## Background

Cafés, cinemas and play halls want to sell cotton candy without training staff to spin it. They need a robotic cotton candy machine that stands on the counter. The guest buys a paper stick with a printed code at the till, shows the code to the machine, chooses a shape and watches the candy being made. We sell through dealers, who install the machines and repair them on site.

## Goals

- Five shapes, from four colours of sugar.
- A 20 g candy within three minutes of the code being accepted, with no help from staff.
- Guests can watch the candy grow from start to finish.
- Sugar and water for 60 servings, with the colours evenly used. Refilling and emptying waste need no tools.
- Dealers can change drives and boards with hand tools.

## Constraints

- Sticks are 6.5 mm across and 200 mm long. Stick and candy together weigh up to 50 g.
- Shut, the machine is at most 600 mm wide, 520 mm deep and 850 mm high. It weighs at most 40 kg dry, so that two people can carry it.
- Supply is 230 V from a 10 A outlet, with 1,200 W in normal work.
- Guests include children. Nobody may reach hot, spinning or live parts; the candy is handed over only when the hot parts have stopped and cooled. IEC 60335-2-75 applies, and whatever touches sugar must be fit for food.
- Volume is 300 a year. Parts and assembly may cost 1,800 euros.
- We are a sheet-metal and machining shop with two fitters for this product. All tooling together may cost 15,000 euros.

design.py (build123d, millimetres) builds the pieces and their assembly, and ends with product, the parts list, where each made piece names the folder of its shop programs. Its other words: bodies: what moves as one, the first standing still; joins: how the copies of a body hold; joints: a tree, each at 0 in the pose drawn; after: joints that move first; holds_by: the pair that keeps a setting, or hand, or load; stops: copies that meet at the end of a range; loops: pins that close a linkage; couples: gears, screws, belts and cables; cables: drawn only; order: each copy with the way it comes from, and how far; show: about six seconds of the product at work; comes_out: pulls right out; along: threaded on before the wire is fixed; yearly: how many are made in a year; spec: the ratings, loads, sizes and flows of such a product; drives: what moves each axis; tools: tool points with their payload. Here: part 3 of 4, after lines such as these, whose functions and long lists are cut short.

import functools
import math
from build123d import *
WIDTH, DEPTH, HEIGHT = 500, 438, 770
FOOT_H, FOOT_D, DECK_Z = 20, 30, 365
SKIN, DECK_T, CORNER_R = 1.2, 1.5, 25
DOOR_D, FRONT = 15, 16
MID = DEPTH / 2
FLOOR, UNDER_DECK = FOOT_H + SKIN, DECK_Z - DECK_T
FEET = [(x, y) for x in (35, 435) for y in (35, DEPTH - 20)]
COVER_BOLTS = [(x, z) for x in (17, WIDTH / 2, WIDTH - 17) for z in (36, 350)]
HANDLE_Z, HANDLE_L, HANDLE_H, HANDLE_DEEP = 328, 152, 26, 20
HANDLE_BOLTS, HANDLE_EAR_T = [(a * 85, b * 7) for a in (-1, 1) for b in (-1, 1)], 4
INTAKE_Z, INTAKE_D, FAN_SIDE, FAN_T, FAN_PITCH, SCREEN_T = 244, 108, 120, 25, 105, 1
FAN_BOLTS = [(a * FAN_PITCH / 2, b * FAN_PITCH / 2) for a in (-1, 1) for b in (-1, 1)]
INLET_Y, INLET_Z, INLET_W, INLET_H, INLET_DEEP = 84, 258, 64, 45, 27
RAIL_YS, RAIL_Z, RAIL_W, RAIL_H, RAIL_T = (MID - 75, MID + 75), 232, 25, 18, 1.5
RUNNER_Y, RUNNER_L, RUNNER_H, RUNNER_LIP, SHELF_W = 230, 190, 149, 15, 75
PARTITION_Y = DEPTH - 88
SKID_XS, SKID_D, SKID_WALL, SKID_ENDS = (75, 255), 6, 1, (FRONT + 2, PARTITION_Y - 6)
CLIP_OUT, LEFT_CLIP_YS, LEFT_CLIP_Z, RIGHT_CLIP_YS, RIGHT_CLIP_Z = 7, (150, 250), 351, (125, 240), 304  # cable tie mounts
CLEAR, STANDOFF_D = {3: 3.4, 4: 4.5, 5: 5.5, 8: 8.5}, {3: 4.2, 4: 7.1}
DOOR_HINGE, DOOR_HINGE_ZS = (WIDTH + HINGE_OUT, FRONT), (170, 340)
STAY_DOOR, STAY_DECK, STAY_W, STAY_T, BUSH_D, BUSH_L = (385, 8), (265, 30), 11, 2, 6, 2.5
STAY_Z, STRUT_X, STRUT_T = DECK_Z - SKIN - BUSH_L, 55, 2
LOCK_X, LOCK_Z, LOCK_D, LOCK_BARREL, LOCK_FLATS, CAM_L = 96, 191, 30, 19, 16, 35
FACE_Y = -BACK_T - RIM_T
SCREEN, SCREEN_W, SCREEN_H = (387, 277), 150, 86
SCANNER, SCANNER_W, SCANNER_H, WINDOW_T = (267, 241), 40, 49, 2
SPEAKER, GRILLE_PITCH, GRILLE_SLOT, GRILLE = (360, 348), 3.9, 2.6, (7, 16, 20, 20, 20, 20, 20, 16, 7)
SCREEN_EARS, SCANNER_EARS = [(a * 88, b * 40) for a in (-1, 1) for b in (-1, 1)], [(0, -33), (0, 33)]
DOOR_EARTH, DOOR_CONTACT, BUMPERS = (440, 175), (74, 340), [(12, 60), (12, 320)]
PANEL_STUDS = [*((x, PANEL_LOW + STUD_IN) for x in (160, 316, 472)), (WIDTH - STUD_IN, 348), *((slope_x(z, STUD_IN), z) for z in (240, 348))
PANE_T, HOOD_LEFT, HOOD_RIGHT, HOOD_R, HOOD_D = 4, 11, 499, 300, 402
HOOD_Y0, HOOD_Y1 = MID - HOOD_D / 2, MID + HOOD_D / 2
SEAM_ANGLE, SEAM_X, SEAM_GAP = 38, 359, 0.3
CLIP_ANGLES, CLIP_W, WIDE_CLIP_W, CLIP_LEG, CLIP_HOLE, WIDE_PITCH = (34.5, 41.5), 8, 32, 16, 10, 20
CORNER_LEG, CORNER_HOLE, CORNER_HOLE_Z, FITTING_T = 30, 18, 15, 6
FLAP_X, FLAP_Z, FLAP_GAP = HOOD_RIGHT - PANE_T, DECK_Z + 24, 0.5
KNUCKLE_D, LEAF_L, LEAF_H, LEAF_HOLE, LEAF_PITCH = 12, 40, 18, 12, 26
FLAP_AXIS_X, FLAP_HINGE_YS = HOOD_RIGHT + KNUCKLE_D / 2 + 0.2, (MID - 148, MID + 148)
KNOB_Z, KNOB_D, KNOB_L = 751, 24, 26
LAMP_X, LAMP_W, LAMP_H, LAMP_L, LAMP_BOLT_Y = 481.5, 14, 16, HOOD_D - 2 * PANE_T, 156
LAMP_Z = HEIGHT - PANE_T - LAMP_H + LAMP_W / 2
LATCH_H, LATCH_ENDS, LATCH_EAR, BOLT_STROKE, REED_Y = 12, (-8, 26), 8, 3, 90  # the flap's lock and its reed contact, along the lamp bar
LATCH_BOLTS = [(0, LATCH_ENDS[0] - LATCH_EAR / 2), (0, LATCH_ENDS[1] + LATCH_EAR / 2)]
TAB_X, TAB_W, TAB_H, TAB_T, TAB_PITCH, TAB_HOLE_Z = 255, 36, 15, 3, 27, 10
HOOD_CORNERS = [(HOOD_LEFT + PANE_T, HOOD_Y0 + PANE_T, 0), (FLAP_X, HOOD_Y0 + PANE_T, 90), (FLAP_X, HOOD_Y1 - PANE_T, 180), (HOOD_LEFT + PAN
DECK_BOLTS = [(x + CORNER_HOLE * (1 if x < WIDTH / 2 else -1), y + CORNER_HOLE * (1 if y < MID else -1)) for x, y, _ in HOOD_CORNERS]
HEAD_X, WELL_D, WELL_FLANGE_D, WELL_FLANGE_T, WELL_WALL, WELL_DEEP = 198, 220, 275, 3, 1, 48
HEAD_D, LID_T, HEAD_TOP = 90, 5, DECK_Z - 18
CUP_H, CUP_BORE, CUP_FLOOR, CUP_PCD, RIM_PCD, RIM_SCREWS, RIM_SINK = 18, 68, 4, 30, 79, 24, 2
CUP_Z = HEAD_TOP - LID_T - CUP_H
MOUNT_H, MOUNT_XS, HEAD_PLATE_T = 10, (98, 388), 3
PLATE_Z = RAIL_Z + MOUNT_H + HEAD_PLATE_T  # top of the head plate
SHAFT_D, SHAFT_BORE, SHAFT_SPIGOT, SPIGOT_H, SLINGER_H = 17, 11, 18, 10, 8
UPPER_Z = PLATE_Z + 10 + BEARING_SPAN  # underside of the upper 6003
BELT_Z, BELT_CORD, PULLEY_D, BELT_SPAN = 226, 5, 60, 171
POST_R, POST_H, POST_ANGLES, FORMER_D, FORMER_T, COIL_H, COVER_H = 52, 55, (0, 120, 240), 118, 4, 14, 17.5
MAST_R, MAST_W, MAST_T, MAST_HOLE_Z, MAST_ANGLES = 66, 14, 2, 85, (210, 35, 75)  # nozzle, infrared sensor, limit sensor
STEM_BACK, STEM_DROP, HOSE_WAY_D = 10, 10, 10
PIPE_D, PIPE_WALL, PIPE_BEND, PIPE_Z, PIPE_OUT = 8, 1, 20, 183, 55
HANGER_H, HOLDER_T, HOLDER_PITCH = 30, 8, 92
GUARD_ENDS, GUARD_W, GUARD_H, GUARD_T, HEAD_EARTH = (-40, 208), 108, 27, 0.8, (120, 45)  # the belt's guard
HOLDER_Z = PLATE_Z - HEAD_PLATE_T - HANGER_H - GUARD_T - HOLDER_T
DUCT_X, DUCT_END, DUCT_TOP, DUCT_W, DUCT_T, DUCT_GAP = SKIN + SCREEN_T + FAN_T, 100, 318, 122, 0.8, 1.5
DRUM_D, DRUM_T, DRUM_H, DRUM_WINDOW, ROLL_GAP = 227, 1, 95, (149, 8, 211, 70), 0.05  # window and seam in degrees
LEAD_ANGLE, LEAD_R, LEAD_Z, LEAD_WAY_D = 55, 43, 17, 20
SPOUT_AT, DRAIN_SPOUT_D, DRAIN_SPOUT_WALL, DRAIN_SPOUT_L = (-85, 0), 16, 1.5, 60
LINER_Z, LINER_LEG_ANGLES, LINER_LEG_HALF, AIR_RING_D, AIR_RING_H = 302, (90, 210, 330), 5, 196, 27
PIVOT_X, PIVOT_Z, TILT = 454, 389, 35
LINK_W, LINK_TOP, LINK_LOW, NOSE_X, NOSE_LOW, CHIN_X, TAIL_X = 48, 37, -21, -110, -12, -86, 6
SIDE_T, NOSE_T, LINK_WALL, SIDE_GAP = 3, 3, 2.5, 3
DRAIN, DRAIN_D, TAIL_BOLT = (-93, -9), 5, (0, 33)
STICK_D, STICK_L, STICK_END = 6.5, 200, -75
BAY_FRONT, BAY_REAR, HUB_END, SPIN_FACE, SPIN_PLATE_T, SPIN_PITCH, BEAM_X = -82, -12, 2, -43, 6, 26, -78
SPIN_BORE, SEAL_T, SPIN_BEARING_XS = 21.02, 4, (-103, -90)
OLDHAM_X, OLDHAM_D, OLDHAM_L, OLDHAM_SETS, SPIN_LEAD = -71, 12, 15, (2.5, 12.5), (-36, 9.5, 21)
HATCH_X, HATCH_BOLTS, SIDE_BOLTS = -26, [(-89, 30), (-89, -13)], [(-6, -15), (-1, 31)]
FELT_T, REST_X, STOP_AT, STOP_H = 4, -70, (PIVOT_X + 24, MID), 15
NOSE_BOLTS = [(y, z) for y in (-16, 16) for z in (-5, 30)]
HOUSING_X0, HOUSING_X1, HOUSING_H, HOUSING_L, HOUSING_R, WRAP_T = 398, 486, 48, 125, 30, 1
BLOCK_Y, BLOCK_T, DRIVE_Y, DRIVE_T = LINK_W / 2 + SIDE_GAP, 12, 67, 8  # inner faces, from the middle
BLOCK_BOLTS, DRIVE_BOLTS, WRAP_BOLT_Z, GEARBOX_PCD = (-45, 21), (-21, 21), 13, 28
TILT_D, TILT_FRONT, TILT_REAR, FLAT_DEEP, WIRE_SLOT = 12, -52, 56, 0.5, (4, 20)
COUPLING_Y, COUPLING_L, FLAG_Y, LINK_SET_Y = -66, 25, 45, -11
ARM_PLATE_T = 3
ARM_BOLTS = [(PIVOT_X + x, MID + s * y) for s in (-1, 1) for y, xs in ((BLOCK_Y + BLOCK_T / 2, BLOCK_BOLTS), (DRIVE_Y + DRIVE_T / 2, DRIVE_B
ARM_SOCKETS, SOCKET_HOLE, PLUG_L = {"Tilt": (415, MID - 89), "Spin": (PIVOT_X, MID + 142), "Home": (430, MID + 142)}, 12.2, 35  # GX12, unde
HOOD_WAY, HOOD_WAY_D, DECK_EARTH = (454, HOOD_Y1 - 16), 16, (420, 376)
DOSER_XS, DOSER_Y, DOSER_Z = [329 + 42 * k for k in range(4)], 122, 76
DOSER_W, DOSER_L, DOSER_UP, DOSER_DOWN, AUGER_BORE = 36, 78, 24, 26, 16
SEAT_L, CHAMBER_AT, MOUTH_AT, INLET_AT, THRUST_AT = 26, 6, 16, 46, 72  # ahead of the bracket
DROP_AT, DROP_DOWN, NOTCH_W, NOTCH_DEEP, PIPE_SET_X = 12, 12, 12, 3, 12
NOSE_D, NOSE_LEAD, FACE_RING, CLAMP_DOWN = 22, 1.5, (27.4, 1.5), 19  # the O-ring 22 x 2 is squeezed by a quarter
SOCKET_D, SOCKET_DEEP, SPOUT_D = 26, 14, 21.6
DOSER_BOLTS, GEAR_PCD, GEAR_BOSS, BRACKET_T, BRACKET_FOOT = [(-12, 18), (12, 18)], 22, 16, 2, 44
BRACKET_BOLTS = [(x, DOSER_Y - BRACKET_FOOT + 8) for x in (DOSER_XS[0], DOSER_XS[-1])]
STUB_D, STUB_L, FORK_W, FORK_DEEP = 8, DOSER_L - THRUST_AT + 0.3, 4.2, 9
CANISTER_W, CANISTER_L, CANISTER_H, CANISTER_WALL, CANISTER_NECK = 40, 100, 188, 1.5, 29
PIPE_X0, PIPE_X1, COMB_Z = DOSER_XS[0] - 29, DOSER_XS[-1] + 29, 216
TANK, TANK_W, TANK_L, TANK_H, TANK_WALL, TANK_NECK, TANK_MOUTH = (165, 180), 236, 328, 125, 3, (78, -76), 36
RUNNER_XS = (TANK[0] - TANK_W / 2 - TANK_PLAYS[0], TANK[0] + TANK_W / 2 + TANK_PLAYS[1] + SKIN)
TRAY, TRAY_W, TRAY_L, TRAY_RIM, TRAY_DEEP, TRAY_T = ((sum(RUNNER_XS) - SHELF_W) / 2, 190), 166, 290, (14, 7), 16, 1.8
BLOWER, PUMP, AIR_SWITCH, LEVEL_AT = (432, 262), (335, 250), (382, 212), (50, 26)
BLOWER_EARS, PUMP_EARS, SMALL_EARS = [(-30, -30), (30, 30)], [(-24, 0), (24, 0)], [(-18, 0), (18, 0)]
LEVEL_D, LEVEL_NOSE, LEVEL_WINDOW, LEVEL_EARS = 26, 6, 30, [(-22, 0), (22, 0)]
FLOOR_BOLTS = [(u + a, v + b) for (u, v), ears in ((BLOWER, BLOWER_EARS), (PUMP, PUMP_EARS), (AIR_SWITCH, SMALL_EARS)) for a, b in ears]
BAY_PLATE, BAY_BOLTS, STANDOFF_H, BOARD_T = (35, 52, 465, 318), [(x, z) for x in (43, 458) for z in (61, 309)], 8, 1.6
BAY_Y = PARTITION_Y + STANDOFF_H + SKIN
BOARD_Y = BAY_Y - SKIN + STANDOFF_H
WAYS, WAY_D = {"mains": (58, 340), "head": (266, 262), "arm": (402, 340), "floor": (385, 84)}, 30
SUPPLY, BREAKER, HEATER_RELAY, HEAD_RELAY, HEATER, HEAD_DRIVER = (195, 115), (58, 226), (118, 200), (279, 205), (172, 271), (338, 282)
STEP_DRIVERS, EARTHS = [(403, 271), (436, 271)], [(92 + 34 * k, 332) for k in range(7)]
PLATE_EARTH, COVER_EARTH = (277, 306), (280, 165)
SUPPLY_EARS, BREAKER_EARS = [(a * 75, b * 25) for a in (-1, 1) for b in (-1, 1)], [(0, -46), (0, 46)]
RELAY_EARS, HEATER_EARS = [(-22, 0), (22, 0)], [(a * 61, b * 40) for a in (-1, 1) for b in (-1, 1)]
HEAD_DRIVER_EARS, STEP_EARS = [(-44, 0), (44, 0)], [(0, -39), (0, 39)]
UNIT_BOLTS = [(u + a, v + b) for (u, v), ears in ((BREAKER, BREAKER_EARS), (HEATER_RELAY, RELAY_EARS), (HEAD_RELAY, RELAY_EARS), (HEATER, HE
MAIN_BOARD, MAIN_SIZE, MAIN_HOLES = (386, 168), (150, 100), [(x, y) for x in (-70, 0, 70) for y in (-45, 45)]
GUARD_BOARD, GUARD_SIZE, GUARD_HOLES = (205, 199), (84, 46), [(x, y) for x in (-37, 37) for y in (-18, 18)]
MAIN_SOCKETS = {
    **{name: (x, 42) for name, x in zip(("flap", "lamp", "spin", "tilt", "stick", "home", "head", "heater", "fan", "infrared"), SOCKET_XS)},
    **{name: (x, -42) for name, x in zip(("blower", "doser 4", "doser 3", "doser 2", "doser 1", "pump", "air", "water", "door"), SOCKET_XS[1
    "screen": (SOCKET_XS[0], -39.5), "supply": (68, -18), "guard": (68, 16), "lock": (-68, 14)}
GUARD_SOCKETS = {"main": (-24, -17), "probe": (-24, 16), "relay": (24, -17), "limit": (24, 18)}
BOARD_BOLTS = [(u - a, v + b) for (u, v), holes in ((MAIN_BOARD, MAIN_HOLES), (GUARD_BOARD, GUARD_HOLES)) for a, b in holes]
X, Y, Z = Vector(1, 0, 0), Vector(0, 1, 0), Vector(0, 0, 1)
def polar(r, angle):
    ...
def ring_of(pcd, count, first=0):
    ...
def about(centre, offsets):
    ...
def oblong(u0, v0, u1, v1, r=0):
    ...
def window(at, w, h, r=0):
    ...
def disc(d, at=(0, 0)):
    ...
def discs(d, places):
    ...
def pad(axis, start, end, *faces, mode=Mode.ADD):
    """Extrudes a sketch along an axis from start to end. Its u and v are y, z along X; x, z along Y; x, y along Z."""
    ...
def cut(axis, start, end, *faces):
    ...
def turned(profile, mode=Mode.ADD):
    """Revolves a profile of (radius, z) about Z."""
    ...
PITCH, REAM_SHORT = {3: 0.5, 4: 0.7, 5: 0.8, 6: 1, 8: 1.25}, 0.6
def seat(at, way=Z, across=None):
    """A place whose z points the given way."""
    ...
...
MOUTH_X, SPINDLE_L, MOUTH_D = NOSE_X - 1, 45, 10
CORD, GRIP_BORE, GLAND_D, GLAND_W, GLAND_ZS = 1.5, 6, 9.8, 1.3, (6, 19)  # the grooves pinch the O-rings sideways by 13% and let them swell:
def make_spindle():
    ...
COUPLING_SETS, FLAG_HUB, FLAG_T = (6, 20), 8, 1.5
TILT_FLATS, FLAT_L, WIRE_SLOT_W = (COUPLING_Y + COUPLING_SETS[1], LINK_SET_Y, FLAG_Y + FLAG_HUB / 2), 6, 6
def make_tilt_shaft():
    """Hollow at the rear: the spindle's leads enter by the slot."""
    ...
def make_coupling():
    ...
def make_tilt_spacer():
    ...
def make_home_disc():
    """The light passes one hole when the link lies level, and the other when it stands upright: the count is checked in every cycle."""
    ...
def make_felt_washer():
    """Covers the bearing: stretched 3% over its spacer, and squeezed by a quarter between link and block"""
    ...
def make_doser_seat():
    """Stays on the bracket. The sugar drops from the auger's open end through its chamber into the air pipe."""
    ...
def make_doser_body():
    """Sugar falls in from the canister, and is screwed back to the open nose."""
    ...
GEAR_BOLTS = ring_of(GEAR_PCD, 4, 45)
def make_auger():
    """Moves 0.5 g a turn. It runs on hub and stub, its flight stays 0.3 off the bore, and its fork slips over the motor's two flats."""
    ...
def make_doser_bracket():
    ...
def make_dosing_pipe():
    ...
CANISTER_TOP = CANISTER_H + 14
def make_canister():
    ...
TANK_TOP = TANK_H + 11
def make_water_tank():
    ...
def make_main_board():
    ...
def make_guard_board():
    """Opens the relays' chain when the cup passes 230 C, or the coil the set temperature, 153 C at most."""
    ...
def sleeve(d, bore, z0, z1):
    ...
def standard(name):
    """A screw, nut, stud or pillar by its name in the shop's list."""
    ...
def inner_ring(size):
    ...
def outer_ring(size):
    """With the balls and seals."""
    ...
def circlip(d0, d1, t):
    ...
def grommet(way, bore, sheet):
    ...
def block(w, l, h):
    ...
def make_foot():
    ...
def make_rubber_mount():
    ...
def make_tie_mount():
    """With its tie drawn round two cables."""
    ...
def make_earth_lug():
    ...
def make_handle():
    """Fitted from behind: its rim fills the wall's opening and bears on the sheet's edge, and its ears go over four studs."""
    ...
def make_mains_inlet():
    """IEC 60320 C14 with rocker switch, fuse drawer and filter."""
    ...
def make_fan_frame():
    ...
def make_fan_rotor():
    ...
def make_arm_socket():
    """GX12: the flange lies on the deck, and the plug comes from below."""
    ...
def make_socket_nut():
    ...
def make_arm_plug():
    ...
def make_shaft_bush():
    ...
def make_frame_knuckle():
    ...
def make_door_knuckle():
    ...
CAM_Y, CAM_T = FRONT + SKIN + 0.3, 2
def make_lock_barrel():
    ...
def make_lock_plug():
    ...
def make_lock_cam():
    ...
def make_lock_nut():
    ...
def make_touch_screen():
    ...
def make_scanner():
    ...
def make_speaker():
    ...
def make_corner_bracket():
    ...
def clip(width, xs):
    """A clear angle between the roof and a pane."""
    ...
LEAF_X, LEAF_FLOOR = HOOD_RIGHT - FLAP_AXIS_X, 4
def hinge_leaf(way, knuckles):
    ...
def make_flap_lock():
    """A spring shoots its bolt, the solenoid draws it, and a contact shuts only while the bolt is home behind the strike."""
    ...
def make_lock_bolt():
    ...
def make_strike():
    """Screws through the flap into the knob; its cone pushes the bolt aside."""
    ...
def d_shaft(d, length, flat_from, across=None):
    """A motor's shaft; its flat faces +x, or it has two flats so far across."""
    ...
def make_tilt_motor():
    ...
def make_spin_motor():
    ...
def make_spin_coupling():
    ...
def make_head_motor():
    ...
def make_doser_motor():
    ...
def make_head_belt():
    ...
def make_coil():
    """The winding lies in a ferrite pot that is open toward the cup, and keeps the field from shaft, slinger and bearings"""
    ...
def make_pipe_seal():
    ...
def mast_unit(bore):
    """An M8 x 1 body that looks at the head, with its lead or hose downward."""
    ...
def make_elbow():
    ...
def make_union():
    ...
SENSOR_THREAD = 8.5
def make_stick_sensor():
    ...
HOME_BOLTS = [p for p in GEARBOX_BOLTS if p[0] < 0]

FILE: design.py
def make_home_sensor():
    slot = FLAG_Y + FLAG_HUB + FLAG_T / 2
    with BuildPart() as fork:
        pad("Z", -5, 5, oblong(-30, slot - 6, -13, DRIVE_Y))
        cut("Z", -5, 5, oblong(-21.5, slot - 2, -13, slot + 2))
        pad("Y", DRIVE_Y - SENSOR_THREAD, DRIVE_Y, oblong(-30, -13.5, -6.5, 13.5))
        cut("Y", DRIVE_Y - SENSOR_THREAD, DRIVE_Y, *discs(3, HOME_BOLTS))
    return fork.part


def o_ring(bore, cord):
    with BuildPart() as ring:
        Torus((bore + cord) / 2, cord / 2)
    return ring.part


def make_lip_seal():
    with BuildPart() as seal:
        turned([(10.56, 0), (10.56, SEAL_T), (9.4, SEAL_T), (9.4, 1), (7.2, 1), (7.2, 3), (6, 3), (6, 2), (6.4, 0)])
    return seal.part


def floor_unit(places, m, *bodies):
    """A unit on lugs 3 thick; bodies are (outline, height)."""
    with BuildPart() as unit:
        for u, v in places:
            pad("Z", 0, 3, Rot(0, 0, math.degrees(math.atan2(v, u))) * oblong(0, -5, math.hypot(u, v) + 5, 5, 2))
        for face, height in bodies:
            pad("Z", 0, height, face)
        cut("Z", 0, 3, *discs(CLEAR[m], places))
    return unit.part


BLOWER_MOUTH, PUMP_PORTS = (26, -45, 19), [(-8, 28), (8, 28)]


def make_blower():
    with BuildPart() as blower:
        add(floor_unit(BLOWER_EARS, 4, (disc(70), 28), (disc(34), 40)))
        pad("Y", BLOWER_MOUTH[1], 0, disc(13, BLOWER_MOUTH[::2]))
        cut("Y", BLOWER_MOUTH[1], -10, disc(6, BLOWER_MOUTH[::2]))
        cut("Z", 12, 40, disc(16))
    return blower.part


def make_pump():
    return floor_unit(PUMP_EARS, 4, (window((0, 26), 36, 32, 4), 36), (window((0, -15), 30, 54, 8), 30), *((disc(7, at), 44) for at in PUMP_PORTS))


def make_level_sensor():
    """Its face stands clear of the earthed runner, at the tank's wall; the tank slides on over its chamfer"""
    r, lead = LEVEL_D / 2, 2
    with BuildPart() as sensor:
        add(floor_unit(LEVEL_EARS, 3, (disc(LEVEL_D), 12)))
        turned([(0, -LEVEL_NOSE), (r - lead, -LEVEL_NOSE), (r, lead - LEVEL_NOSE), (r, 0), (0, 0)])
    return sensor.part


def make_tank_cap():
    """A loose cap that lets air in, with a way for the hose."""
    r = TANK_MOUTH / 2
    with BuildPart() as lid:
        turned([(3.5, 1.5), (r - 2.2, 1.5), (r - 2.2, -8), (r - 1.3, -8), (r - 0.8, -7), (r - 0.8, 0), (r + 4, 0), (r + 4, 5, 2), (3.5, 5)])
    return lid.part


def make_canister_cap():
    """Plugs the neck airtight."""
    r = CANISTER_NECK / 2 - CANISTER_WALL
    with BuildPart() as plug:
        turned([(0, 0), (r - 2.5, 0), (r - 2.5, -9), (r - 1, -9), (r + 0.7, -6), (r + 0.7, 0), (r + 4, 0), (r + 4, 4, 1.5), (0, 4)])
    return plug.part


def make_spout_grommet():
    """Its cone finds the canister's spout."""
    r, bore = SOCKET_D / 2 + 0.1, SPOUT_D / 2 - 0.3
    with BuildPart() as grommet:
        turned([(bore, -12), (r - 0.6, -12), (r, -11), (r, 0), (r + 2.5, 0), (r + 2.5, 1.5), (bore + 2, 1.5), (bore, -2)])
    return grommet.part


# ---------------------------------------------------------------- bought electrics
def bay_unit(w, h, places, *bodies):
    """A unit on a base 3 thick; bodies are (outline, height)."""
    with BuildPart() as unit:
        pad("Y", 0, 3, window((0, 0), w, h, 2))
        for face, height in bodies:
            pad("Y", 0, height, face)
        cut("Y", 0, 3, *discs(CLEAR[3], places))
    return unit.part


def make_dc_supply():
    with BuildPart() as supply:
        pad("Y", 0, 30, oblong(-90.5, -57.5, 107.5, 57.5, 1))
        pad("Y", 0, 18, oblong(-107.5, -45, -90, 45))
        cut("Y", 29, 30, *(window((x, z), 4, 40, 2) for x in range(-72, 12, 12) for z in (-25, 25)), disc(57, (55, 0)) - disc(26, (55, 0)))
        cut("Y", 0, 4.5, *discs(4, SUPPLY_EARS))
    return supply.part


def make_breaker():
    return bay_unit(36, 102, BREAKER_EARS, (window((0, 0), 36, 80, 1), 50), (window((0, 0), 36, 45, 1), 66), (window((0, 6), 30, 8, 2), 73))


def make_safety_relay():
    return bay_unit(53, 34, RELAY_EARS, (window((0, 0), 34, 34, 2), 32))


def make_heater_driver():
    with BuildPart() as driver:
        add(bay_unit(130, 90, HEATER_EARS, *((window((x, 0), 2, 80), 35) for x in range(-44, 45, 8)), *((window((x, 0), 14, 60, 1), 20) for x in (-57, 57))))
        pad("Y", 35, 50, window((0, 0), 60, 60, 4))
        cut("Y", 38, 50, disc(57) - disc(26))
    return driver.part


def make_head_driver():
    return bay_unit(96, 61, HEAD_DRIVER_EARS, (window((0, 0), 78, 40, 1), 28), *((window((0, z), 70, 10, 1), 18) for z in (-24, 24)))


def make_step_driver():
    return bay_unit(21, 86, STEP_EARS, (window((0, 0), 21, 68, 1), 44), (window((0, 0), 10, 62, 1), 54))

# ---------------------------------------------------------------- where things stand
HERE = Location()
HEAD, PIVOT = Pos(HEAD_X, MID, 0), Pos(PIVOT_X, MID, PIVOT_Z)
LINK = PIVOT * Rot(0, TILT, 0)
AHEAD = Vector(-polar(1, TILT)[0], 0, polar(1, TILT)[1])
PLATE, CUP = HEAD * Pos(0, 0, PLATE_Z), HEAD * Pos(0, 0, CUP_Z)
MOTOR_SEAT = PLATE * seat((BELT_SPAN, 0, 0), -Z, -Y)
MASTS = [PLATE * Rot(0, 0, a) * Pos(MAST_R, 0, 0) for a in MAST_ANGLES]
MAST_SEATS = [mast * seat((MAST_T, 0, MAST_HOLE_Z), -X, -Z) for mast in MASTS]
DOSERS = [Pos(x, DOSER_Y, DOSER_Z) for x in DOSER_XS]
DOSER_MOTORS = [at * seat((0, BRACKET_T, 0), -Y, X) for at in DOSERS]
CANISTERS = [at * Pos(0, -INLET_AT, DOSER_UP - SOCKET_DEEP) for at in DOSERS]
DOSING_Y, DOSING_Z = DOSER_Y - DROP_AT, DOSER_Z - DROP_DOWN
RUNNER, SHELF = (Pos(x, RUNNER_Y, FLOOR) * Rot(0, 0, 180) for x in RUNNER_XS)
LEVEL_SEAT, TANK_SEAT = SHELF * seat((0, *LEVEL_AT), -X, Y), Pos(*TANK, FLOOR + SKID_D)
LEAD_WAY = PLATE * Rot(0, 0, LEAD_ANGLE) * Pos(0, 0, LEAD_Z)
SOCKET_SEATS = {name: seat((*at, DECK_Z), -Z, X) for name, at in ARM_SOCKETS.items()}
FAN_SEAT = seat((SKIN + SCREEN_T, MID, INTAKE_Z), X, Y)
LOCK_SEAT = seat((LOCK_X, 0, LOCK_Z), Y, X)
CORNERS = [Pos(x, y, DECK_Z) * Rot(0, 0, turn) for x, y, turn in HOOD_CORNERS]
PANE_SIDES = ((HOOD_Y0 + PANE_T, 0), (HOOD_Y1 - PANE_T, 180))
CLIPS = [on_arc(a, y, HOOD_R - PANE_T) * Rot(0, 0, turn) for y, turn in PANE_SIDES for a in CLIP_ANGLES]
WIDE_CLIPS = [Pos(SEAM_X, y, HEIGHT - PANE_T) * Rot(0, 0, turn) for y, turn in PANE_SIDES]
LAMP, LATCH = Pos(LAMP_X, MID, LAMP_Z), Pos(LAMP_X, MID, KNOB_Z)
EARTHED = [  # the piece, its thickness and the seat of each earth stud; threads and seats are masked before coating
    *(("Partition-1", SKIN, seat((x, PARTITION_Y + SKIN, z), Y, X)) for x, z in EARTHS),
    ("Door-1", SKIN, seat((DOOR_EARTH[0], SKIN, DOOR_EARTH[1]), Y, Z)),
    ("Deck-1", DECK_T, seat((*DECK_EARTH, UNDER_DECK), -Z, -X)),
    ("Head plate-1", HEAD_PLATE_T, PLATE * seat((*HEAD_EARTH, 0), Z, Y)),
    ("Electrical plate-1", SKIN, seat((PLATE_EARTH[0], BAY_Y, PLATE_EARTH[1]), Y, -X)),
    ("Rear cover-1", 1, seat((COVER_EARTH[0], DEPTH, COVER_EARTH[1]), -Y, -X))]
EARTH_SEATS, (ON_DOOR, ON_DECK, ON_HEAD, ON_PLATE, ON_COVER) = [at for *_, at in EARTHED], range(len(EARTHS), len(EARTHED))
STAY_WAY = (Vector(STAY_DECK) - Vector(STAY_DOOR)).normalized()
STAY_SEATS = [seat((*STAY_DOOR, DECK_Z - SKIN), -Z), seat((*STAY_DECK, UNDER_DECK), -Z)]
TIE_MOUNTS = [*(seat((SKIN, y, LEFT_CLIP_Z), X, Z) for y in LEFT_CLIP_YS), *(seat((WIDTH - SKIN, y, RIGHT_CLIP_Z), -X, Z) for y in RIGHT_CLIP_YS)]


def along_stick(x):
    return LINK * seat((x, 0, 0), X, -Z)


def along_pivot(y):
    return LINK * seat((0, y, 0), Y, X)


def in_bay(at):
    return Pos(at[0], BAY_Y, at[1])


def on_x(x, places, way=1):
    return [seat((x, y, z), X * way) for y, z in places]


def on_y(y, places, way=1):
    return [seat((x, y, z), Y * way) for x, z in places]


def on_z(z, places, way=1):
    return [seat((x, y, z), Z * way) for x, y in places]


def within(frames, seats):
    return [frame * at for frame in frames for at in seats]


UNDER_PLATE = -HEAD_PLATE_T
# All set screws, the mast nuts and the screws of head unit, link and dosers go in with thread-locker (food grade, 200 C, in the cup; none on the lid's ring of screws); it has no join of its own
HARDWARE = {  # name: (standard part, its seats)
    "Foot nut": ("ISO4032 M8", on_z(FLOOR, FEET)),
    "Floor nut": ("CLINCH M4", on_z(FOOT_H, FLOOR_BOLTS + BRACKET_BOLTS, -1)),
    "Ledge nut": ("CLINCH M4", on_z(UNDER_DECK - SKIN, DECK_BOLTS, -1)),
    "Rail nut": ("CLINCH M4", on_z(RAIL_Z - RAIL_T, about((HEAD_X, MID), sorted(MOUNTS, key=lambda p: p[1])), -1)),
    "Level stud": ("STUD M3x10", within([LEVEL_SEAT], on_z(-SKIN, LEVEL_EARS))),
    "Handle stud": ("STUD M4x12", on_x(0, HANDLE_STUDS) + on_x(WIDTH, HANDLE_STUDS, -1)),
    "Handle nut": ("ISO10511 M4", on_x(SKIN + HANDLE_EAR_T, HANDLE_STUDS) + on_x(WIDTH - SKIN - HANDLE_EAR_T, HANDLE_STUDS, -1)),
    "Frame nut": ("CLINCH M4", on_y(DEPTH - SKIN, COVER_BOLTS, -1)),
    "Unit nut": ("CLINCH M3", on_y(BAY_Y - SKIN, UNIT_BOLTS, -1)),
    "Bay standoff": ("STANDOFF M4x8", on_y(PARTITION_Y, BAY_BOLTS)),
    "Board standoff": ("STANDOFF M3x8", on_y(BAY_Y - SKIN, BOARD_BOLTS)),
    "Fan stud": ("STUD M4x35", on_x(0, about((MID, INTAKE_Z), FAN_BOLTS))),
    "Fan nut": ("ISO10511 M4", within([FAN_SEAT], on_z(FAN_T + DUCT_T, FAN_BOLTS))),
    "Earth stud": ("STUD M4x10", [at * Pos(0, 0, -t) for _, t, at in EARTHED]),
    "Earth nut": ("ISO4032 M4", within(EARTH_SEATS, [Pos(0, 0, 1.3)])),
    "Stay stud": ("STUD M4x12", on_z(DECK_Z, [STAY_DOOR, STAY_DECK], -1)),
    "Stay washer": ("ISO7089 M4", within(STAY_SEATS, [Pos(0, 0, BUSH_L)])),
    "Stay nut": ("ISO10511 M4", within(STAY_SEATS, [Pos(0, 0, BUSH_L + 0.8)])),
    "Cover screw": ("ISO7380 M4x8", on_y(DEPTH + 1, COVER_BOLTS)),
    "Bay screw": ("ISO7380 M4x8", on_y(BAY_Y, BAY_BOLTS)),
    "Supply screw": ("ISO7380 M4x5", on_y(BAY_Y - SKIN, about(SUPPLY, SUPPLY_EARS), -1)),  # the supply takes 4 mm at most
    "Unit screw": ("ISO4762 M3x8", on_y(BAY_Y + 3, UNIT_BOLTS)),
    "Board screw": ("ISO4762 M3x8", on_y(BOARD_Y + BOARD_T, BOARD_BOLTS)),
    "Floor screw": ("ISO7380 M4x8", on_z(FLOOR + 3, FLOOR_BOLTS)),
    "Level nut": ("ISO10511 M3", within([LEVEL_SEAT], on_z(3, LEVEL_EARS))),
    "Bracket screw": ("ISO7380 M4x8", on_z(FLOOR + BRACKET_T, BRACKET_BOLTS)),
    "Gearmotor screw": ("ISO7380 M3x6", within(DOSERS, on_y(0, GEAR_BOLTS, -1))),
    "Auger screw": ("knurled thumb screw M4x8", within(DOSERS, on_y(-THRUST_AT - STUB_L, [(0, 0)], -1))),
    "Seat insert": ("INSERT M5x8", within(DOSERS, on_y(-SEAT_L, [(0, -CLAMP_DOWN)], -1))),
    "Cartridge screw": ("collar thumb screw M5x60", within(DOSERS, on_y(-DOSER_L, [(0, -CLAMP_DOWN)], -1))),
    "Doser screw": ("ISO4762 M4x12", within(DOSERS, on_y(BRACKET_T, DOSER_BOLTS))),
    "Pipe set screw": ("ISO4026 M4x10", within(DOSERS, on_z(-DROP_DOWN - PIPE_D / 2 - 10, [(PIPE_SET_X, -DROP_AT)], -1))),
    "Mount nut": ("ISO10511 M4", within([PLATE], on_z(0, MOUNTS))),
    "Housing screw": ("ISO7380 M5x12", within([PLATE], on_z(UNDER_PLATE, HOUSING_BOLTS, -1))),
    "Motor screw": ("ISO7380 M5x12", within([PLATE], on_z(UNDER_PLATE, about((BELT_SPAN, 0), MOTOR_BOLTS), -1))),
    "Coil post": (f"hexagon standoff M4x{POST_H}", within([PLATE], on_z(0, POSTS))),
    "Post screw": ("ISO7380 M4x10", within([PLATE], on_z(UNDER_PLATE, POSTS, -1))),
    "Former screw": ("ISO7380 M4x30", within([PLATE], on_z(POST_H + FORMER_T + COVER_H, POSTS))),
    "Pipe hanger": (f"hexagon standoff M4x{HANGER_H}", within([PLATE], on_z(UNDER_PLATE, HANGERS, -1))),
    "Hanger screw": ("ISO7380 M4x10", within([PLATE], on_z(0, HANGERS))),
    "Holder screw": ("ISO7380 M4x16", within([HEAD], on_z(HOLDER_Z, HANGERS[:2], -1))),
    "Guard screw": ("ISO7380 M4x8", within([HEAD], on_z(HOLDER_Z + HOLDER_T, HANGERS[2:], -1))),
    "Holder set screw": ("ISO4026 M4x6", within([HEAD], on_x(-PIPE_D / 2 - 6, [(0, HOLDER_Z + HOLDER_T / 2)], -1))),
    "Pulley set screw": ("ISO4026 M4x6", [HEAD * seat((x, FLAT_DEEP - d / 2 - 6, BELT_Z + PULLEY_SET_Z), -Y) for x, d in ((0, SHAFT_D), (BELT_SPAN, 8))]),
    "Mast nut": ("ISO4035 M8x1", within(MAST_SEATS, [Pos(0, 0, MAST_T)])),
    "Cup screw": ("ISO4762 M4x12", within([CUP], on_z(CUP_FLOOR, ring_of(CUP_PCD, 4, 45)))),
    "Lid screw": ("ISO7380 M3x8", within([HEAD], on_z(HEAD_TOP - RIM_SINK, RIM_BOLTS))),
    "Centre screw": ("ISO4017 M4x10", within([HEAD], on_z(HEAD_TOP, [(0, 0)]))),
    "Spin motor screw": ("ISO4762 M3x10", within([LINK], on_x(SPIN_FACE - SPIN_PLATE_T, SPIN_BOLTS, -1))),
    "Spin plate screw": ("ISO10642 M3x8", within([LINK], on_z(LINK_LOW, SPIN_FEET, -1))),
    "Spindle set screw": ("ISO4026 M3x3", [LINK * seat((OLDHAM_X + z, y, 0), Y) for z, y in zip(OLDHAM_SETS, (5.5, 5.5 - FLAT_DEEP))]),
    "Tail screw": ("ISO7380 M3x6", within([LINK], on_y(-LINK_W / 2, [TAIL_BOLT], -1))),
    "Nose screw": ("ISO10642 M3x8", within([LINK], on_x(NOSE_X, NOSE_BOLTS, -1))),
    "Fork screw": ("ISO10642 M3x10", within([LINK], on_y(LINK_W / 2, FORK_BOLTS))),
    "Side screw": ("ISO10642 M3x8", within([LINK], on_y(LINK_W / 2, SIDE_BOLTS))),
    "Hatch screw": ("ISO10642 M3x8", within([LINK], on_y(LINK_W / 2, [*HATCH_BOLTS, HATCH_TAIL]))),
    "Link set screw": ("ISO4026 M4x6", within([LINK], on_x(TILT_D / 2 - FLAT_DEEP + 6, [(LINK_SET_Y, 0)]))),
    "Hub set screw": ("ISO4026 M4x4", within([LINK], on_x(TILT_D / 2 - FLAT_DEEP + 4, [(y, 0) for y in TILT_FLATS[::2]]))),
    "Gearbox set screw": ("ISO4026 M4x6", within([LINK], on_x(4 - FLAT_DEEP + 6, [(COUPLING_Y + COUPLING_SETS[0], 0)]))),
    "Gearbox screw": ("ISO4762 M3x12", within([PIVOT], on_y(-DRIVE_Y, GEARBOX_BOLTS))),
    "Home screw": ("ISO4762 M3x16", within([PIVOT], on_y(DRIVE_Y + DRIVE_T, HOME_BOLTS))),
    "Arm screw": ("ISO4762 M4x12", on_z(UNDER_DECK - ARM_PLATE_T, [*ARM_BOLTS, STOP_AT], -1)),
    "Wrap screw": ("ISO7380 M3x6", on_x(HOUSING_X1, [(MID + s * y, PIVOT_Z + WRAP_BOLT_Z) for s in (-1, 1) for y in WRAP_BOLT_YS])),
    "Deck screw": ("ISO7380 M4x10", on_z(DECK_Z + PANE_T, DECK_BOLTS)),
    "Pane screw": ("ISO7380 M3x10", on_y(HOOD_Y0, PANE_BOLTS, -1) + on_y(HOOD_Y1, PANE_BOLTS)),
    "Tab screw": ("ISO7380 M3x8", on_y(HOOD_Y0, TAB_BOLTS, -1)),
    "Roof screw": ("ISO7380 M3x10", [*on_x(HOOD_LEFT, [(y, DECK_Z + CORNER_HOLE_Z) for y in CORNER_YS], -1), *(on_arc(a, y) for a in CLIP_ANGLES for y in CLIP_YS), *on_z(HEIGHT, [(x, y) for x in WIDE_XS for y in CLIP_YS])]),
    "Sill screw": ("ISO7380 M3x10", on_x(HOOD_RIGHT, [(y, DECK_Z + CORNER_HOLE_Z) for y in CORNER_YS])),
    "Leaf screw": ("ISO7380 M3x12", on_x(HOOD_RIGHT + LEAF_FLOOR, [(y, FLAP_Z - LEAF_HOLE) for y in LEAF_YS])),
    "Flap screw": ("ISO7380 M3x10", on_x(FLAP_X, [(y, FLAP_Z + LEAF_HOLE) for y in LEAF_YS], -1)),
    "Lamp screw": ("ISO7380 M3x10", on_y(HOOD_Y0, [(LAMP_X, LAMP_Z)], -1) + on_y(HOOD_Y1, [(LAMP_X, LAMP_Z)])),
    "Top screw": ("ISO7380 M3x10", on_z(HEIGHT, [(LAMP_X, MID + s * LAMP_BOLT_Y) for s in (-1, 1)])),
    "Lock screw": ("ISO4762 M3x8", within([LATCH], on_z(LATCH_H / 2 - 3, LATCH_BOLTS, -1))),
    "Cam screw": ("ISO4017 M4x8", within([LOCK_SEAT], on_z(CAM_Y + CAM_T + 0.8, [(0, 0)]))),
    "Panel stud": ("weld stud M5x30", on_y(FACE_Y, PANEL_STUDS)),
    "Panel nut": ("ISO4032 M5", on_y(SKIN, PANEL_STUDS)),
    "Screen stud": ("weld stud M3x8", on_y(FACE_Y, about(SCREEN, SCREEN_EARS) + about(SCANNER, SCANNER_EARS))),
    "Screen nut": ("ISO4032 M3", on_y(FACE_Y + 3, about(SCREEN, SCREEN_EARS) + about(SCANNER, SCANNER_EARS))),
}


def fitted(name):
    part, seats = HARDWARE[name]
    return [at * standard(part) for at in seats]


def several(piece, places):
    return [at * piece for at in places]


HEAD_BEARINGS = [HEAD * Pos(0, 0, z) for z in (PLATE_Z, UPPER_Z)]
TILT_BEARINGS = [PIVOT * seat((0, s * BLOCK_Y, 0), Y * s) for s in (-1, 1)]
SPIN_BEARINGS = [along_stick(x) for x in SPIN_BEARING_XS]
TILT_GAPS = [along_pivot(y) for y in (-BLOCK_Y, LINK_W / 2)]
GEARBOX_Y = -DRIVE_Y - DRIVE_T

if __name__ == "__main__":
    assembly = Compound(children=[
        HERE * make_shell(),  # Shell-1
        HERE * make_front_frame(),  # Front frame-1
        HERE * make_rear_frame(),  # Rear frame-1
        HERE * make_rear_cover(),  # Rear cover-1
        HERE * make_partition(),  # Partition-1
        *several(make_rail(), [Pos(0, y, RAIL_Z) for y in RAIL_YS]),  # Rail
        RUNNER * make_runner(),  # Runner-1
        SHELF * make_shelf_runner(),  # Shelf runner-1
        *several(make_skid(), [Pos(x, 0, FLOOR + SKID_D / 2) for x in SKID_XS]),  # Skid
        Pos(0, 0, COMB_Z) * make_comb(),  # Comb-1
        HERE * make_keeper_strut(),  # Keeper strut-1
        *several(make_tie_mount(), TIE_MOUNTS),  # Tie mount
        HERE * make_deck(),  # Deck-1
        Pos(TAB_X, HOOD_Y0 + PANE_T, DECK_Z) * make_deck_tab(),  # Deck tab-1
        *several(make_hinge_tab(), [Pos(FLAP_X, y, DECK_Z) for y in FLAP_HINGE_YS]),  # Hinge tab
        *several(make_foot(), on_z(FOOT_H, FEET)),  # Foot
        *several(make_handle(), [Pos(0, MID, HANDLE_Z), Pos(WIDTH, MID, HANDLE_Z) * Rot(0, 0, 180)]),  # Handle
        Pos(0, INLET_Y, INLET_Z) * make_mains_inlet(),  # Mains inlet-1
        FAN_SEAT * Pos(0, 0, -SCREEN_T) * make_intake_screen(),  # Intake screen-1
        FAN_SEAT * make_fan_frame(),  # Fan frame-1
        FAN_SEAT * make_fan_rotor(),  # Fan rotor-1
        HERE * make_air_duct(),  # Air duct-1
        HERE * make_duct_floor(),  # Duct floor-1
        *several(grommet(WAY_D, 24, SKIN), on_y(PARTITION_Y, WAYS.values())),  # Bay grommet
        Pos(*HOOD_WAY, UNDER_DECK) * grommet(HOOD_WAY_D, 8, DECK_T),  # Deck grommet-1
        SOCKET_SEATS["Tilt"] * make_arm_socket(),  # Tilt socket-1
        SOCKET_SEATS["Spin"] * make_arm_socket(),  # Spin socket-1
        SOCKET_SEATS["Home"] * make_arm_socket(),  # Home socket-1
        *several(make_socket_nut(), SOCKET_SEATS.values()),  # Socket nut
        SOCKET_SEATS["Tilt"] * make_arm_plug(),  # Tilt plug-1
        SOCKET_SEATS["Spin"] * make_arm_plug(),  # Spin plug-1
        SOCKET_SEATS["Home"] * make_arm_plug(),  # Home plug-1
        *several(make_earth_lug(), EARTH_SEATS),  # Earth lug
        *several(sleeve(8, 4.3, 0.8, 1.3), EARTH_SEATS),  # Earth washer
        HERE * make_door(),  # Door-1
        HERE * make_door_edge(),  # Door edge-1
        *several(make_frame_knuckle(), [Pos(*DOOR_HINGE, z) for z in DOOR_HINGE_ZS]),  # Frame knuckle
        *several(make_door_knuckle(), [Pos(*DOOR_HINGE, z) for z in DOOR_HINGE_ZS]),  # Door knuckle
        seat((*STAY_DOOR, STAY_Z), Z, STAY_WAY) * make_door_stay(),  # Door stay-1
        *several(sleeve(BUSH_D, 4.1, 0, BUSH_L), STAY_SEATS),  # Stay bush
        LOCK_SEAT * make_lock_barrel(),  # Lock barrel-1
        LOCK_SEAT * make_lock_plug(),  # Lock plug-1
        LOCK_SEAT * make_lock_cam(),  # Lock cam-1
        LOCK_SEAT * sleeve(12, 4.3, CAM_Y + CAM_T, CAM_Y + CAM_T + 0.8),  # Cam washer-1
        LOCK_SEAT * make_lock_nut(),  # Lock nut-1
        seat((DOOR_CONTACT[0], SKIN, DOOR_CONTACT[1] - 4), Y, X) * block(28, 10, 12),  # Door magnet-1
        *several(sleeve(12, 0, 0, FRONT - SKIN), on_y(SKIN, BUMPERS)),  # Door bumper
        seat((DOOR_CONTACT[0], FRONT + SKIN, DOOR_CONTACT[1] + 5), Y, X) * block(28, 14, 7),  # Door contact-1
        HERE * make_panel_back(),  # Panel back-1
        HERE * make_panel_rim(),  # Panel rim-1
        HERE * make_panel_face(),  # Panel face-1
        Pos(SCANNER[0], FACE_Y, SCANNER[1]) * make_scanner_window(),  # Scanner window-1
        Pos(SCANNER[0], FACE_Y, SCANNER[1]) * make_scanner(),  # Scanner-1
        Pos(SCREEN[0], FACE_Y, SCREEN[1]) * make_touch_screen(),  # Touch screen-1
        Pos(SPEAKER[0], FACE_Y, SPEAKER[1]) * make_speaker(),  # Speaker-1
        HERE * make_hood_wall(),  # Hood wall-1
        HERE * make_vent_roof(),  # Vent roof-1
        HERE * make_hood_top(),  # Hood top-1
        Pos(0, HOOD_Y0, 0) * make_front_pane(),  # Front pane-1
        Pos(0, HOOD_Y1 - PANE_T, 0) * make_rear_pane(),  # Rear pane-1
        HERE * make_sill(),  # Sill-1
        HERE * make_flap(),  # Flap-1
        seat((HOOD_RIGHT, MID, KNOB_Z), X) * make_knob(),  # Knob-1
        seat((FLAP_X, MID, KNOB_Z), -X) * make_strike(),  # Strike-1
        LATCH * make_flap_lock(),  # Flap lock-1
        LATCH * make_lock_bolt(),  # Lock bolt-1
        seat((FLAP_X, MID + REED_Y, LAMP_Z - 5), -X, Y) * block(28, 8, 4),  # Flap magnet-1
        LAMP * seat((LAMP_W / 2, REED_Y, 4.5), X, Y) * block(28, 8, 4),  # Flap contact-1
        *several(make_corner_bracket(), CORNERS),  # Corner bracket
        *several(clip(CLIP_W, [0]), CLIPS),  # Roof clip
        *several(clip(WIDE_CLIP_W, [-WIDE_PITCH / 2, WIDE_PITCH / 2]), WIDE_CLIPS),  # Wide clip
        *several(hinge_leaf(-1, [(-LEAF_L / 2, -10), (10, LEAF_L / 2)]), [Pos(FLAP_AXIS_X, y, FLAP_Z) for y in FLAP_HINGE_YS]),  # Sill leaf
        *several(hinge_leaf(1, [(-9.95, 9.95)]), [Pos(FLAP_AXIS_X, y, FLAP_Z) for y in FLAP_HINGE_YS]),  # Flap leaf
        LAMP * make_lamp_bar(),  # Lamp bar-1
        LAMP * seat((-LAMP_W / 2, 0, 4.5), -X, Y) * block(LAMP_L - 40, 8, 1.2),  # LED strip-1
        HEAD * Pos(0, 0, DECK_Z) * make_well_flange(),  # Well flange-1
        HEAD * Pos(0, 0, DECK_Z + WELL_FLANGE_T) * make_well_wall(),  # Well wall-1
        HEAD * Pos(0, 0, LINER_Z) * make_liner_floor(),  # Liner floor-1
        HEAD * Pos(0, 0, LINER_Z + WELL_WALL) * make_air_ring(),  # Air ring-1
        *several(make_rubber_mount(), within([HEAD], on_z(RAIL_Z, MOUNTS))),  # Rubber mount
        PLATE * make_head_plate(),  # Head plate-1
        PLATE * make_air_drum(),  # Air drum-1
        PLATE * Pos(*SPOUT_AT, 0) * make_drain_spout(),  # Drain spout-1

        LEAD_WAY * seat((DRUM_D / 2 - 0.2, 0, 0), -X) * grommet(LEAD_WAY_D, 16, DRUM_T),  # Drum grommet-1
        PLATE * seat((*HOSE_WAY, 0), -Z) * grommet(HOSE_WAY_D, 6, HEAD_PLATE_T),  # Hose grommet-1
        *several(make_mast(), MASTS),  # Mast
        MAST_SEATS[0] * mast_unit(0.6),  # Nozzle-1
        *several(mast_unit(4), MAST_SEATS[1:]),  # Infrared sensor
        PLATE * make_bearing_housing(),  # Bearing housing-1
        *several(outer_ring("6003"), HEAD_BEARINGS),  # Head bearing outer
        *several(inner_ring("6003"), HEAD_BEARINGS),  # Head bearing inner
        PLATE * Pos(0, 0, 10) * make_outer_spacer(),  # Outer spacer-1
        PLATE * Pos(0, 0, 10) * make_inner_spacer(),  # Inner spacer-1
        PLATE * Pos(0, 0, SEAT_TOP + 0.05) * circlip(31, HOUSING_GROOVE[0], 1.5),  # Housing circlip-1
        HEAD * Pos(0, 0, UPPER_Z + 10) * make_slinger(),  # Slinger-1
        CUP * make_head_shaft(),  # Head shaft-1
        CUP * Pos(0, 0, SEAL_FLOOR) * make_pipe_seal(),  # Pipe seal-1
        CUP * Pos(0, 0, CLIP_Z - 1.05) * circlip(SHAFT_GROOVE[0], 21, 1),  # Shaft circlip-1
        HEAD * Pos(0, 0, BELT_Z) * make_head_pulley(),  # Head pulley-1
        HEAD * Pos(BELT_SPAN, 0, BELT_Z) * make_motor_pulley(),  # Motor pulley-1
        HEAD * Pos(0, 0, BELT_Z) * make_head_belt(),  # Head belt-1
        HEAD * Pos(0, 0, HOLDER_Z + HOLDER_T) * make_belt_guard(),  # Belt guard-1
        MOTOR_SEAT * make_head_motor(),  # Head motor-1
        MOTOR_SEAT * d_shaft(8, 25, 4),  # Head motor shaft-1
        PLATE * Pos(0, 0, POST_H) * make_coil_former(),  # Coil former-1
        PLATE * Pos(0, 0, POST_H + FORMER_T) * make_coil(),  # Coil-1
        PLATE * Pos(0, 0, POST_H + FORMER_T) * make_coil_cover(),  # Coil cover-1
        CUP * make_head_cup(),  # Head cup-1
        CUP * Pos(0, 0, CUP_H) * make_head_lid(),  # Head lid-1
        CUP * seat((0, 0, CUP_H), -Z) * make_deflector(),  # Deflector-1
        HEAD * Pos(0, 0, PIPE_Z) * make_centre_pipe(),  # Centre pipe-1
        HEAD * Pos(0, 0, HOLDER_Z) * make_pipe_holder(),  # Pipe holder-1
        HEAD * seat((PIPE_OUT, 0, PIPE_Z), -X) * make_union(),  # Union-1
        HERE * make_arm_plate(),  # Arm plate-1
        seat((PIVOT_X + REST_X, MID, DECK_Z), -Z) * sleeve(8, 0, -2, 0),  # Link rest-1
        Pos(*STOP_AT, DECK_Z) * make_link_stop(),  # Link stop-1
        PIVOT * make_front_housing(),  # Front housing-1
        PIVOT * make_rear_housing(),  # Rear housing-1
        *several(make_housing_cap(), [PIVOT * Pos(0, s * (BLOCK_Y + HOUSING_L - WRAP_T / 2), 0) for s in (-1, 1)]),  # Housing cap
        PIVOT * Pos(0, -BLOCK_Y, 0) * make_front_block(),  # Front block-1
        PIVOT * Pos(0, BLOCK_Y, 0) * make_rear_block(),  # Rear block-1
        *several(make_drive_plate(), [PIVOT * Pos(0, s * (DRIVE_Y + DRIVE_T / 2), 0) for s in (-1, 1)]),  # Drive plate
        *several(outer_ring("6001"), TILT_BEARINGS),  # Tilt bearing outer
        *several(inner_ring("6001"), TILT_BEARINGS),  # Tilt bearing inner
        PIVOT * seat((0, GEARBOX_Y, 0), Y, X) * make_tilt_motor(),  # Tilt motor-1
        along_pivot(GEARBOX_Y) * d_shaft(8, 20, 8),  # Tilt output-1
        along_pivot(COUPLING_Y) * make_coupling(),  # Coupling-1
        along_pivot(0) * make_tilt_shaft(),  # Tilt shaft-1
        along_pivot(TILT_REAR) * make_shaft_bush(),  # Shaft bush-1
        *several(make_tilt_spacer(), TILT_GAPS),  # Tilt spacer
        *several(make_felt_washer(), within(TILT_GAPS, [Pos(0, 0, (SIDE_GAP - FELT_T) / 2)])),  # Felt washer
        along_pivot(FLAG_Y) * make_home_disc(),  # Home disc-1
        PIVOT * make_home_sensor(),  # Home sensor-1
        LINK * make_link(),  # Link-1
        LINK * make_link_side(),  # Link side-1
        LINK * make_link_hatch(),  # Link hatch-1
        LINK * make_nose_plate(),  # Nose plate-1
        LINK * make_spin_plate(),  # Spin plate-1
        LINK * make_stick_sensor(),  # Stick sensor-1
        LINK * seat((SPIN_FACE, 0, 0), -X, Y) * make_spin_motor(),  # Spin motor-1
        LINK * seat((SPIN_FACE, 0, 0), -X, Y) * d_shaft(5, 18, 6),  # Spin motor shaft-1
        along_stick(OLDHAM_X) * make_spin_coupling(),  # Spin coupling-1
        *several(outer_ring("6801"), SPIN_BEARINGS),  # Spin bearing outer
        *several(inner_ring("6801"), SPIN_BEARINGS),  # Spin bearing inner
        along_stick(BODY_X) * make_lip_seal(),  # Lip seal-1
        along_stick(MOUTH_X) * make_spindle(),  # Spindle-1
        *several(o_ring(GRIP_BORE, CORD), [along_stick(MOUTH_X + z + GLAND_W / 2) for z in GLAND_ZS]),  # Grip ring
        along_stick(STICK_END) * sleeve(STICK_D, 0, -STICK_L, 0),  # Stick-1
        HERE * make_doser_bracket(),  # Doser bracket-1
        *several(make_doser_seat(), DOSERS),  # Doser seat
        *several(make_doser_body(), DOSERS),  # Doser body
        *several(o_ring(NOSE_D, 2), within(DOSERS, [seat((0, FACE_RING[1] / 2 - SEAT_L, 0), Y)])),  # Face ring
        *several(make_spout_grommet(), within(DOSERS, [Pos(0, -INLET_AT, DOSER_UP)])),  # Spout grommet
        *several(make_auger(), within(DOSERS, [seat((0, -THRUST_AT, 0), Y, X)])),  # Auger
        *several(make_doser_motor(), DOSER_MOTORS),  # Doser motor
        *several(d_shaft(6, 16, 8.5, across=4), DOSER_MOTORS),  # Doser motor shaft
        Pos(0, DOSING_Y, DOSING_Z) * make_dosing_pipe(),  # Dosing pipe-1
        *several(make_elbow(), [seat((PIPE_X0, DOSING_Y, DOSING_Z), X, Z), seat((PIPE_X1, DOSING_Y, DOSING_Z), -X, Y)]),  # Elbow
        *several(make_canister(), CANISTERS),  # Canister
        *several(make_canister_cap(), within(CANISTERS, [Pos(0, 0, CANISTER_TOP)])),  # Canister cap
        Pos(*BLOWER, FLOOR) * make_blower(),  # Blower-1
        Pos(*PUMP, FLOOR) * make_pump(),  # Pump-1
        Pos(*AIR_SWITCH, FLOOR) * floor_unit(SMALL_EARS, 4, (disc(26), 18), (disc(5), 24)),  # Air switch-1
        LEVEL_SEAT * make_level_sensor(),  # Level sensor-1
        TANK_SEAT * make_water_tank(),  # Water tank-1
        TANK_SEAT * Pos(*TANK_NECK, TANK_TOP) * make_tank_cap(),  # Tank cap-1
        Pos(*TRAY, FLOOR + RUNNER_H) * make_drip_tray(),  # Drip tray-1
        HERE * make_electrical_plate(),  # Electrical plate-1
        in_bay(SUPPLY) * make_dc_supply(),  # DC supply-1
        in_bay(BREAKER) * make_breaker(),  # Breaker-1
        *several(make_safety_relay(), map(in_bay, (HEATER_RELAY, HEAD_RELAY))),  # Safety relay
        in_bay(HEATER) * make_heater_driver(),  # Heater driver-1
        in_bay(HEAD_DRIVER) * make_head_driver(),  # Head driver-1
        *several(make_step_driver(), map(in_bay, STEP_DRIVERS)),  # Step driver
        seat((MAIN_BOARD[0], BOARD_Y, MAIN_BOARD[1]), Y, -X) * make_main_board(),  # Main board-1
        seat((GUARD_BOARD[0], BOARD_Y, GUARD_BOARD[1]), Y, -X) * make_guard_board(),  # Guard board-1
        *fitted("Foot nut"),  # Foot nut
        *fitted("Floor nut"),  # Floor nut
        *fitted("Ledge nut"),  # Ledge nut
        *fitted("Rail nut"),  # Rail nut
        *fitted("Level stud"),  # Level stud
        *fitted("Handle stud"),  # Handle stud
        *fitted("Handle nut"),  # Handle nut
        *fitted("Frame nut"),  # Frame nut
        *fitted("Unit nut"),  # Unit nut
        *fitted("Bay standoff"),  # Bay standoff
        *fitted("Board standoff"),  # Board standoff
        *fitted("Fan stud"),  # Fan stud
        *fitted("Fan nut"),  # Fan nut
        *fitted("Earth stud"),  # Earth stud
        *fitted("Earth nut"),  # Earth nut
        *fitted("Stay stud"),  # Stay stud
        *fitted("Stay washer"),  # Stay washer
        *fitted("Stay nut"),  # Stay nut
        *fitted("Cover screw"),  # Cover screw
        *fitted("Bay screw"),  # Bay screw
        *fitted("Supply screw"),  # Supply screw
        *fitted("Unit screw"),  # Unit screw
        *fitted("Board screw"),  # Board screw
        *fitted("Floor screw"),  # Floor screw
        *fitted("Level nut"),  # Level nut
        *fitted("Bracket screw"),  # Bracket screw
        *fitted("Gearmotor screw"),  # Gearmotor screw
        *fitted("Auger screw"),  # Auger screw
        *fitted("Seat insert"),  # Seat insert
        *fitted("Cartridge screw"),  # Cartridge screw
        *fitted("Doser screw"),  # Doser screw
        *fitted("Pipe set screw"),  # Pipe set screw
        *fitted("Mount nut"),  # Mount nut
        *fitted("Housing screw"),  # Housing screw
        *fitted("Motor screw"),  # Motor screw
        *fitted("Coil post"),  # Coil post
        *fitted("Post screw"),  # Post screw
        *fitted("Former screw"),  # Former screw
        *fitted("Pipe hanger"),  # Pipe hanger
        *fitted("Hanger screw"),  # Hanger screw
        *fitted("Holder screw"),  # Holder screw
        *fitted("Guard screw"),  # Guard screw
        *fitted("Holder set screw"),  # Holder set screw
        *fitted("Pulley set screw"),  # Pulley set screw
        *fitted("Mast nut"),  # Mast nut
        *fitted("Cup screw"),  # Cup screw
        *fitted("Lid screw"),  # Lid screw
        *fitted("Centre screw"),  # Centre screw
        *fitted("Spin motor screw"),  # Spin motor screw
        *fitted("Spin plate screw"),  # Spin plate screw
        *fitted("Spindle set screw"),  # Spindle set screw
        *fitted("Tail screw"),  # Tail screw
        *fitted("Nose screw"),  # Nose screw
        *fitted("Fork screw"),  # Fork screw
        *fitted("Side screw"),  # Side screw
        *fitted("Hatch screw"),  # Hatch screw
        *fitted("Link set screw"),  # Link set screw
        *fitted("Hub set screw"),  # Hub set screw
        *fitted("Gearbox set screw"),  # Gearbox set screw
        *fitted("Gearbox screw"),  # Gearbox screw
        *fitted("Home screw"),  # Home screw
        *fitted("Arm screw"),  # Arm screw
        *fitted("Wrap screw"),  # Wrap screw
        *fitted("Deck screw"),  # Deck screw
        *fitted("Pane screw"),  # Pane screw
        *fitted("Tab screw"),  # Tab screw
        *fitted("Roof screw"),  # Roof screw
        *fitted("Sill screw"),  # Sill screw
        *fitted("Leaf screw"),  # Leaf screw
        *fitted("Flap screw"),  # Flap screw
        *fitted("Lamp screw"),  # Lamp screw
        *fitted("Top screw"),  # Top screw
        *fitted("Lock screw"),  # Lock screw
        *fitted("Cam screw"),  # Cam screw
        *fitted("Panel stud"),  # Panel stud
        *fitted("Panel nut"),  # Panel nut
        *fitted("Screen stud"),  # Screen stud
        *fitted("Screen nut"),  # Screen nut
    ])


# ---------------------------------------------------------------- the product
CREAM, CLEAR_PLASTIC, TINTED, BLACK = "#ebdcc6 paint", "clear", "#cdcdea plastic", "black plastic"
STEEL, SS, ALU, ALU_SHEET, POM = "steel DC01", "stainless steel 304", "aluminium 6061-T6", "aluminium 5052-H32", "acetal (POM)"


def made(material, finish, *names):
    return {name: {"folder": name.lower().replace(" ", "_"), "material": material, "finish": finish} for name in names}


def unit(what, material, finish, grams, **more):
    return {"bought": what, "material": material, "finish": finish, "grams": grams, **more}


def thread(m, start, end, male=False, pitch=None):
    return {"male": male, "d": m, "pitch": pitch or PITCH[m], "from": list(start), "to": list(end)}


def face_threads(bolts, m):
    return [thread(m, (*p, 0), (*p, -2 * m)) for p in bolts]


def clip_threads(xs):
    return [t for x in xs for t in (thread(3, (x, CLIP_HOLE, 0), (x, CLIP_HOLE, -FITTING_T)), thread(3, (x, 0, -CLIP_HOLE), (x, FITTING_T, -CLIP_HOLE)))]


def leaf_threads():
    return [thread(3, (LEAF_X, s * LEAF_PITCH / 2, LEAF_HOLE), (LEAF_X + FITTING_T, s * LEAF_PITCH / 2, LEAF_HOLE)) for s in (-1, 1)]


def hardware(name, part):
    kind, size = part.rsplit(" M", 1)
    m, length = (*(int(v) for v in size.split("x")), 0)[:2]
    if kind == "weld stud":
        return unit(part + ", ISO 13918 PT", "mild steel S235", "copper", round(m * m * length / 180, 1), threads=[thread(m, (0, 0, 0.8), (0, 0, length), male=True)])
    if kind == "hexagon standoff":
        return unit(part, SS, "stainless steel", round(length / 4), threads=[thread(m, (0, 0, 0), (0, 0, length))])
    if "thumb screw" in kind:
        return unit(part, "stainless steel 303", "stainless steel", 6 if length < 20 else 23, threads=[thread(m, (0, 0, 0), (0, 0, -length), male=True)])
    if name in ("Pane screw", "Tab screw", "Roof screw", "Sill screw"):
        return {"bought": part, "material": "PC", "finish": CLEAR_PLASTIC}
    if name in ("Fan stud", "Handle stud", "Stay stud"):  # their flush heads are coated with the sheet
        return {"bought": part, "finish": CREAM}
    return {"bought": part} if kind in ("CLINCH", "STANDOFF", "STUD", "INSERT") else {"bought": part, "material": SS, "finish": "stainless steel"}


def every(name, count=None):
    return [f"{name}-{k + 1}" for k in range(count or len(HARDWARE[name][1]))]


def joined(names, to, how):
    return [[name, to, how] for name in ([names] if isinstance(names, str) else names)]


def listed(v):
    return [round(c, 5) for c in v]


def put(names, way=None, travel=30, **more):
    return {"put": [names] if isinstance(names, str) else list(names), **({"from": listed(way), "travel": travel} if way else {}), **more}


def group(name, steps, way, travel=60, **more):
    return [{"group": name, "steps": steps}, put("@" + name, way, travel, **more)]


def fasten(name, which=slice(None), then=None):
    """The steps that drive these screws or press these nuts, one for each way that they come from; then is their further way out."""
    part, seats = HARDWARE[name]
    sign, ways = -1 if part.startswith(("STANDOFF", "STUD")) else 1, {}
    for copy, at in list(zip(every(name), seats))[which]:
        ways.setdefault(tuple(listed(Plane(at).z_dir * sign)), []).append(copy)
    travel = float(part.split()[-1].partition("x")[2] or 0) + 8
    return [put(copies, path=[listed(Vector(way) * (travel + 3)), *then]) if then else put(copies, way, travel) for way, copies in ways.items()]


def earthed(which):
    return [{**step, "put": [n.replace("nut", kind) for n in step["put"]]} for kind in ("lug", "washer", "nut") for step in fasten("Earth nut", which)]


def earth_point(k):
    return [*fasten("Earth stud", slice(k, k + 1)), *earthed(slice(k, k + 1))]


def bearing(name, k):
    return [f"{name} bearing outer-{k}", f"{name} bearing inner-{k}"]


def spot(at, x=0, y=0, z=0):
    return tuple((at * Pos(x, y, z)).position)


def cable(d, finish, *corners):
    """A cable along straight runs with bends of 3.3 d. A name among the corners starts another body."""
    body, points, through = "frame", [], []
    for c in corners:
        body, points = (c, points) if isinstance(c, str) else (body, [*points, (body, Vector(*c))])
    for k, (body, p) in enumerate(points):
        ways = [(b[1] - a[1]).normalized() for a, b in zip(points[max(k - 1, 0):k + 1], points[max(k - 1, 0) + 1:k + 2])]
        bend = math.radians(ways[0].get_angle(ways[-1]))
        lead = 3.3 * d * math.tan(bend / 2)
        through += [[body, listed(q), listed(way)] for q, way in ([(p - ways[0] * lead, ways[0]), (p + ways[1] * lead, ways[1])] if bend > 0.01 else [(p, ways[0])])]
    return {"d": d, "finish": finish, "through": through}


def twin(finish, *corners, pairs=1):
    """Pairs of wires side by side."""
    return [cable(1.2, finish, *(c if isinstance(c, str) else Vector(c) + Vector(1, 1, 1) * 0.9 * (k + 0.5) for c in corners)) for k in range(-pairs, pairs)]


def terminal(at, u, v, height):
    return at[0] + u, BAY_Y + height, at[1] + v


def socket(name, board=MAIN_BOARD, sockets=MAIN_SOCKETS):
    return board[0] - sockets[name][0], BOARD_Y + BOARD_T, board[1] + sockets[name][1]


def guard(name):
    return socket(name, GUARD_BOARD, GUARD_SOCKETS)


def lifted(point, height):
    return point[0], BAY_Y + height, point[2]


def hop(a, b, height):
    """From one terminal of the bay to another, so high above the plate."""
    return a, lifted(a, height), lifted(b, height), b
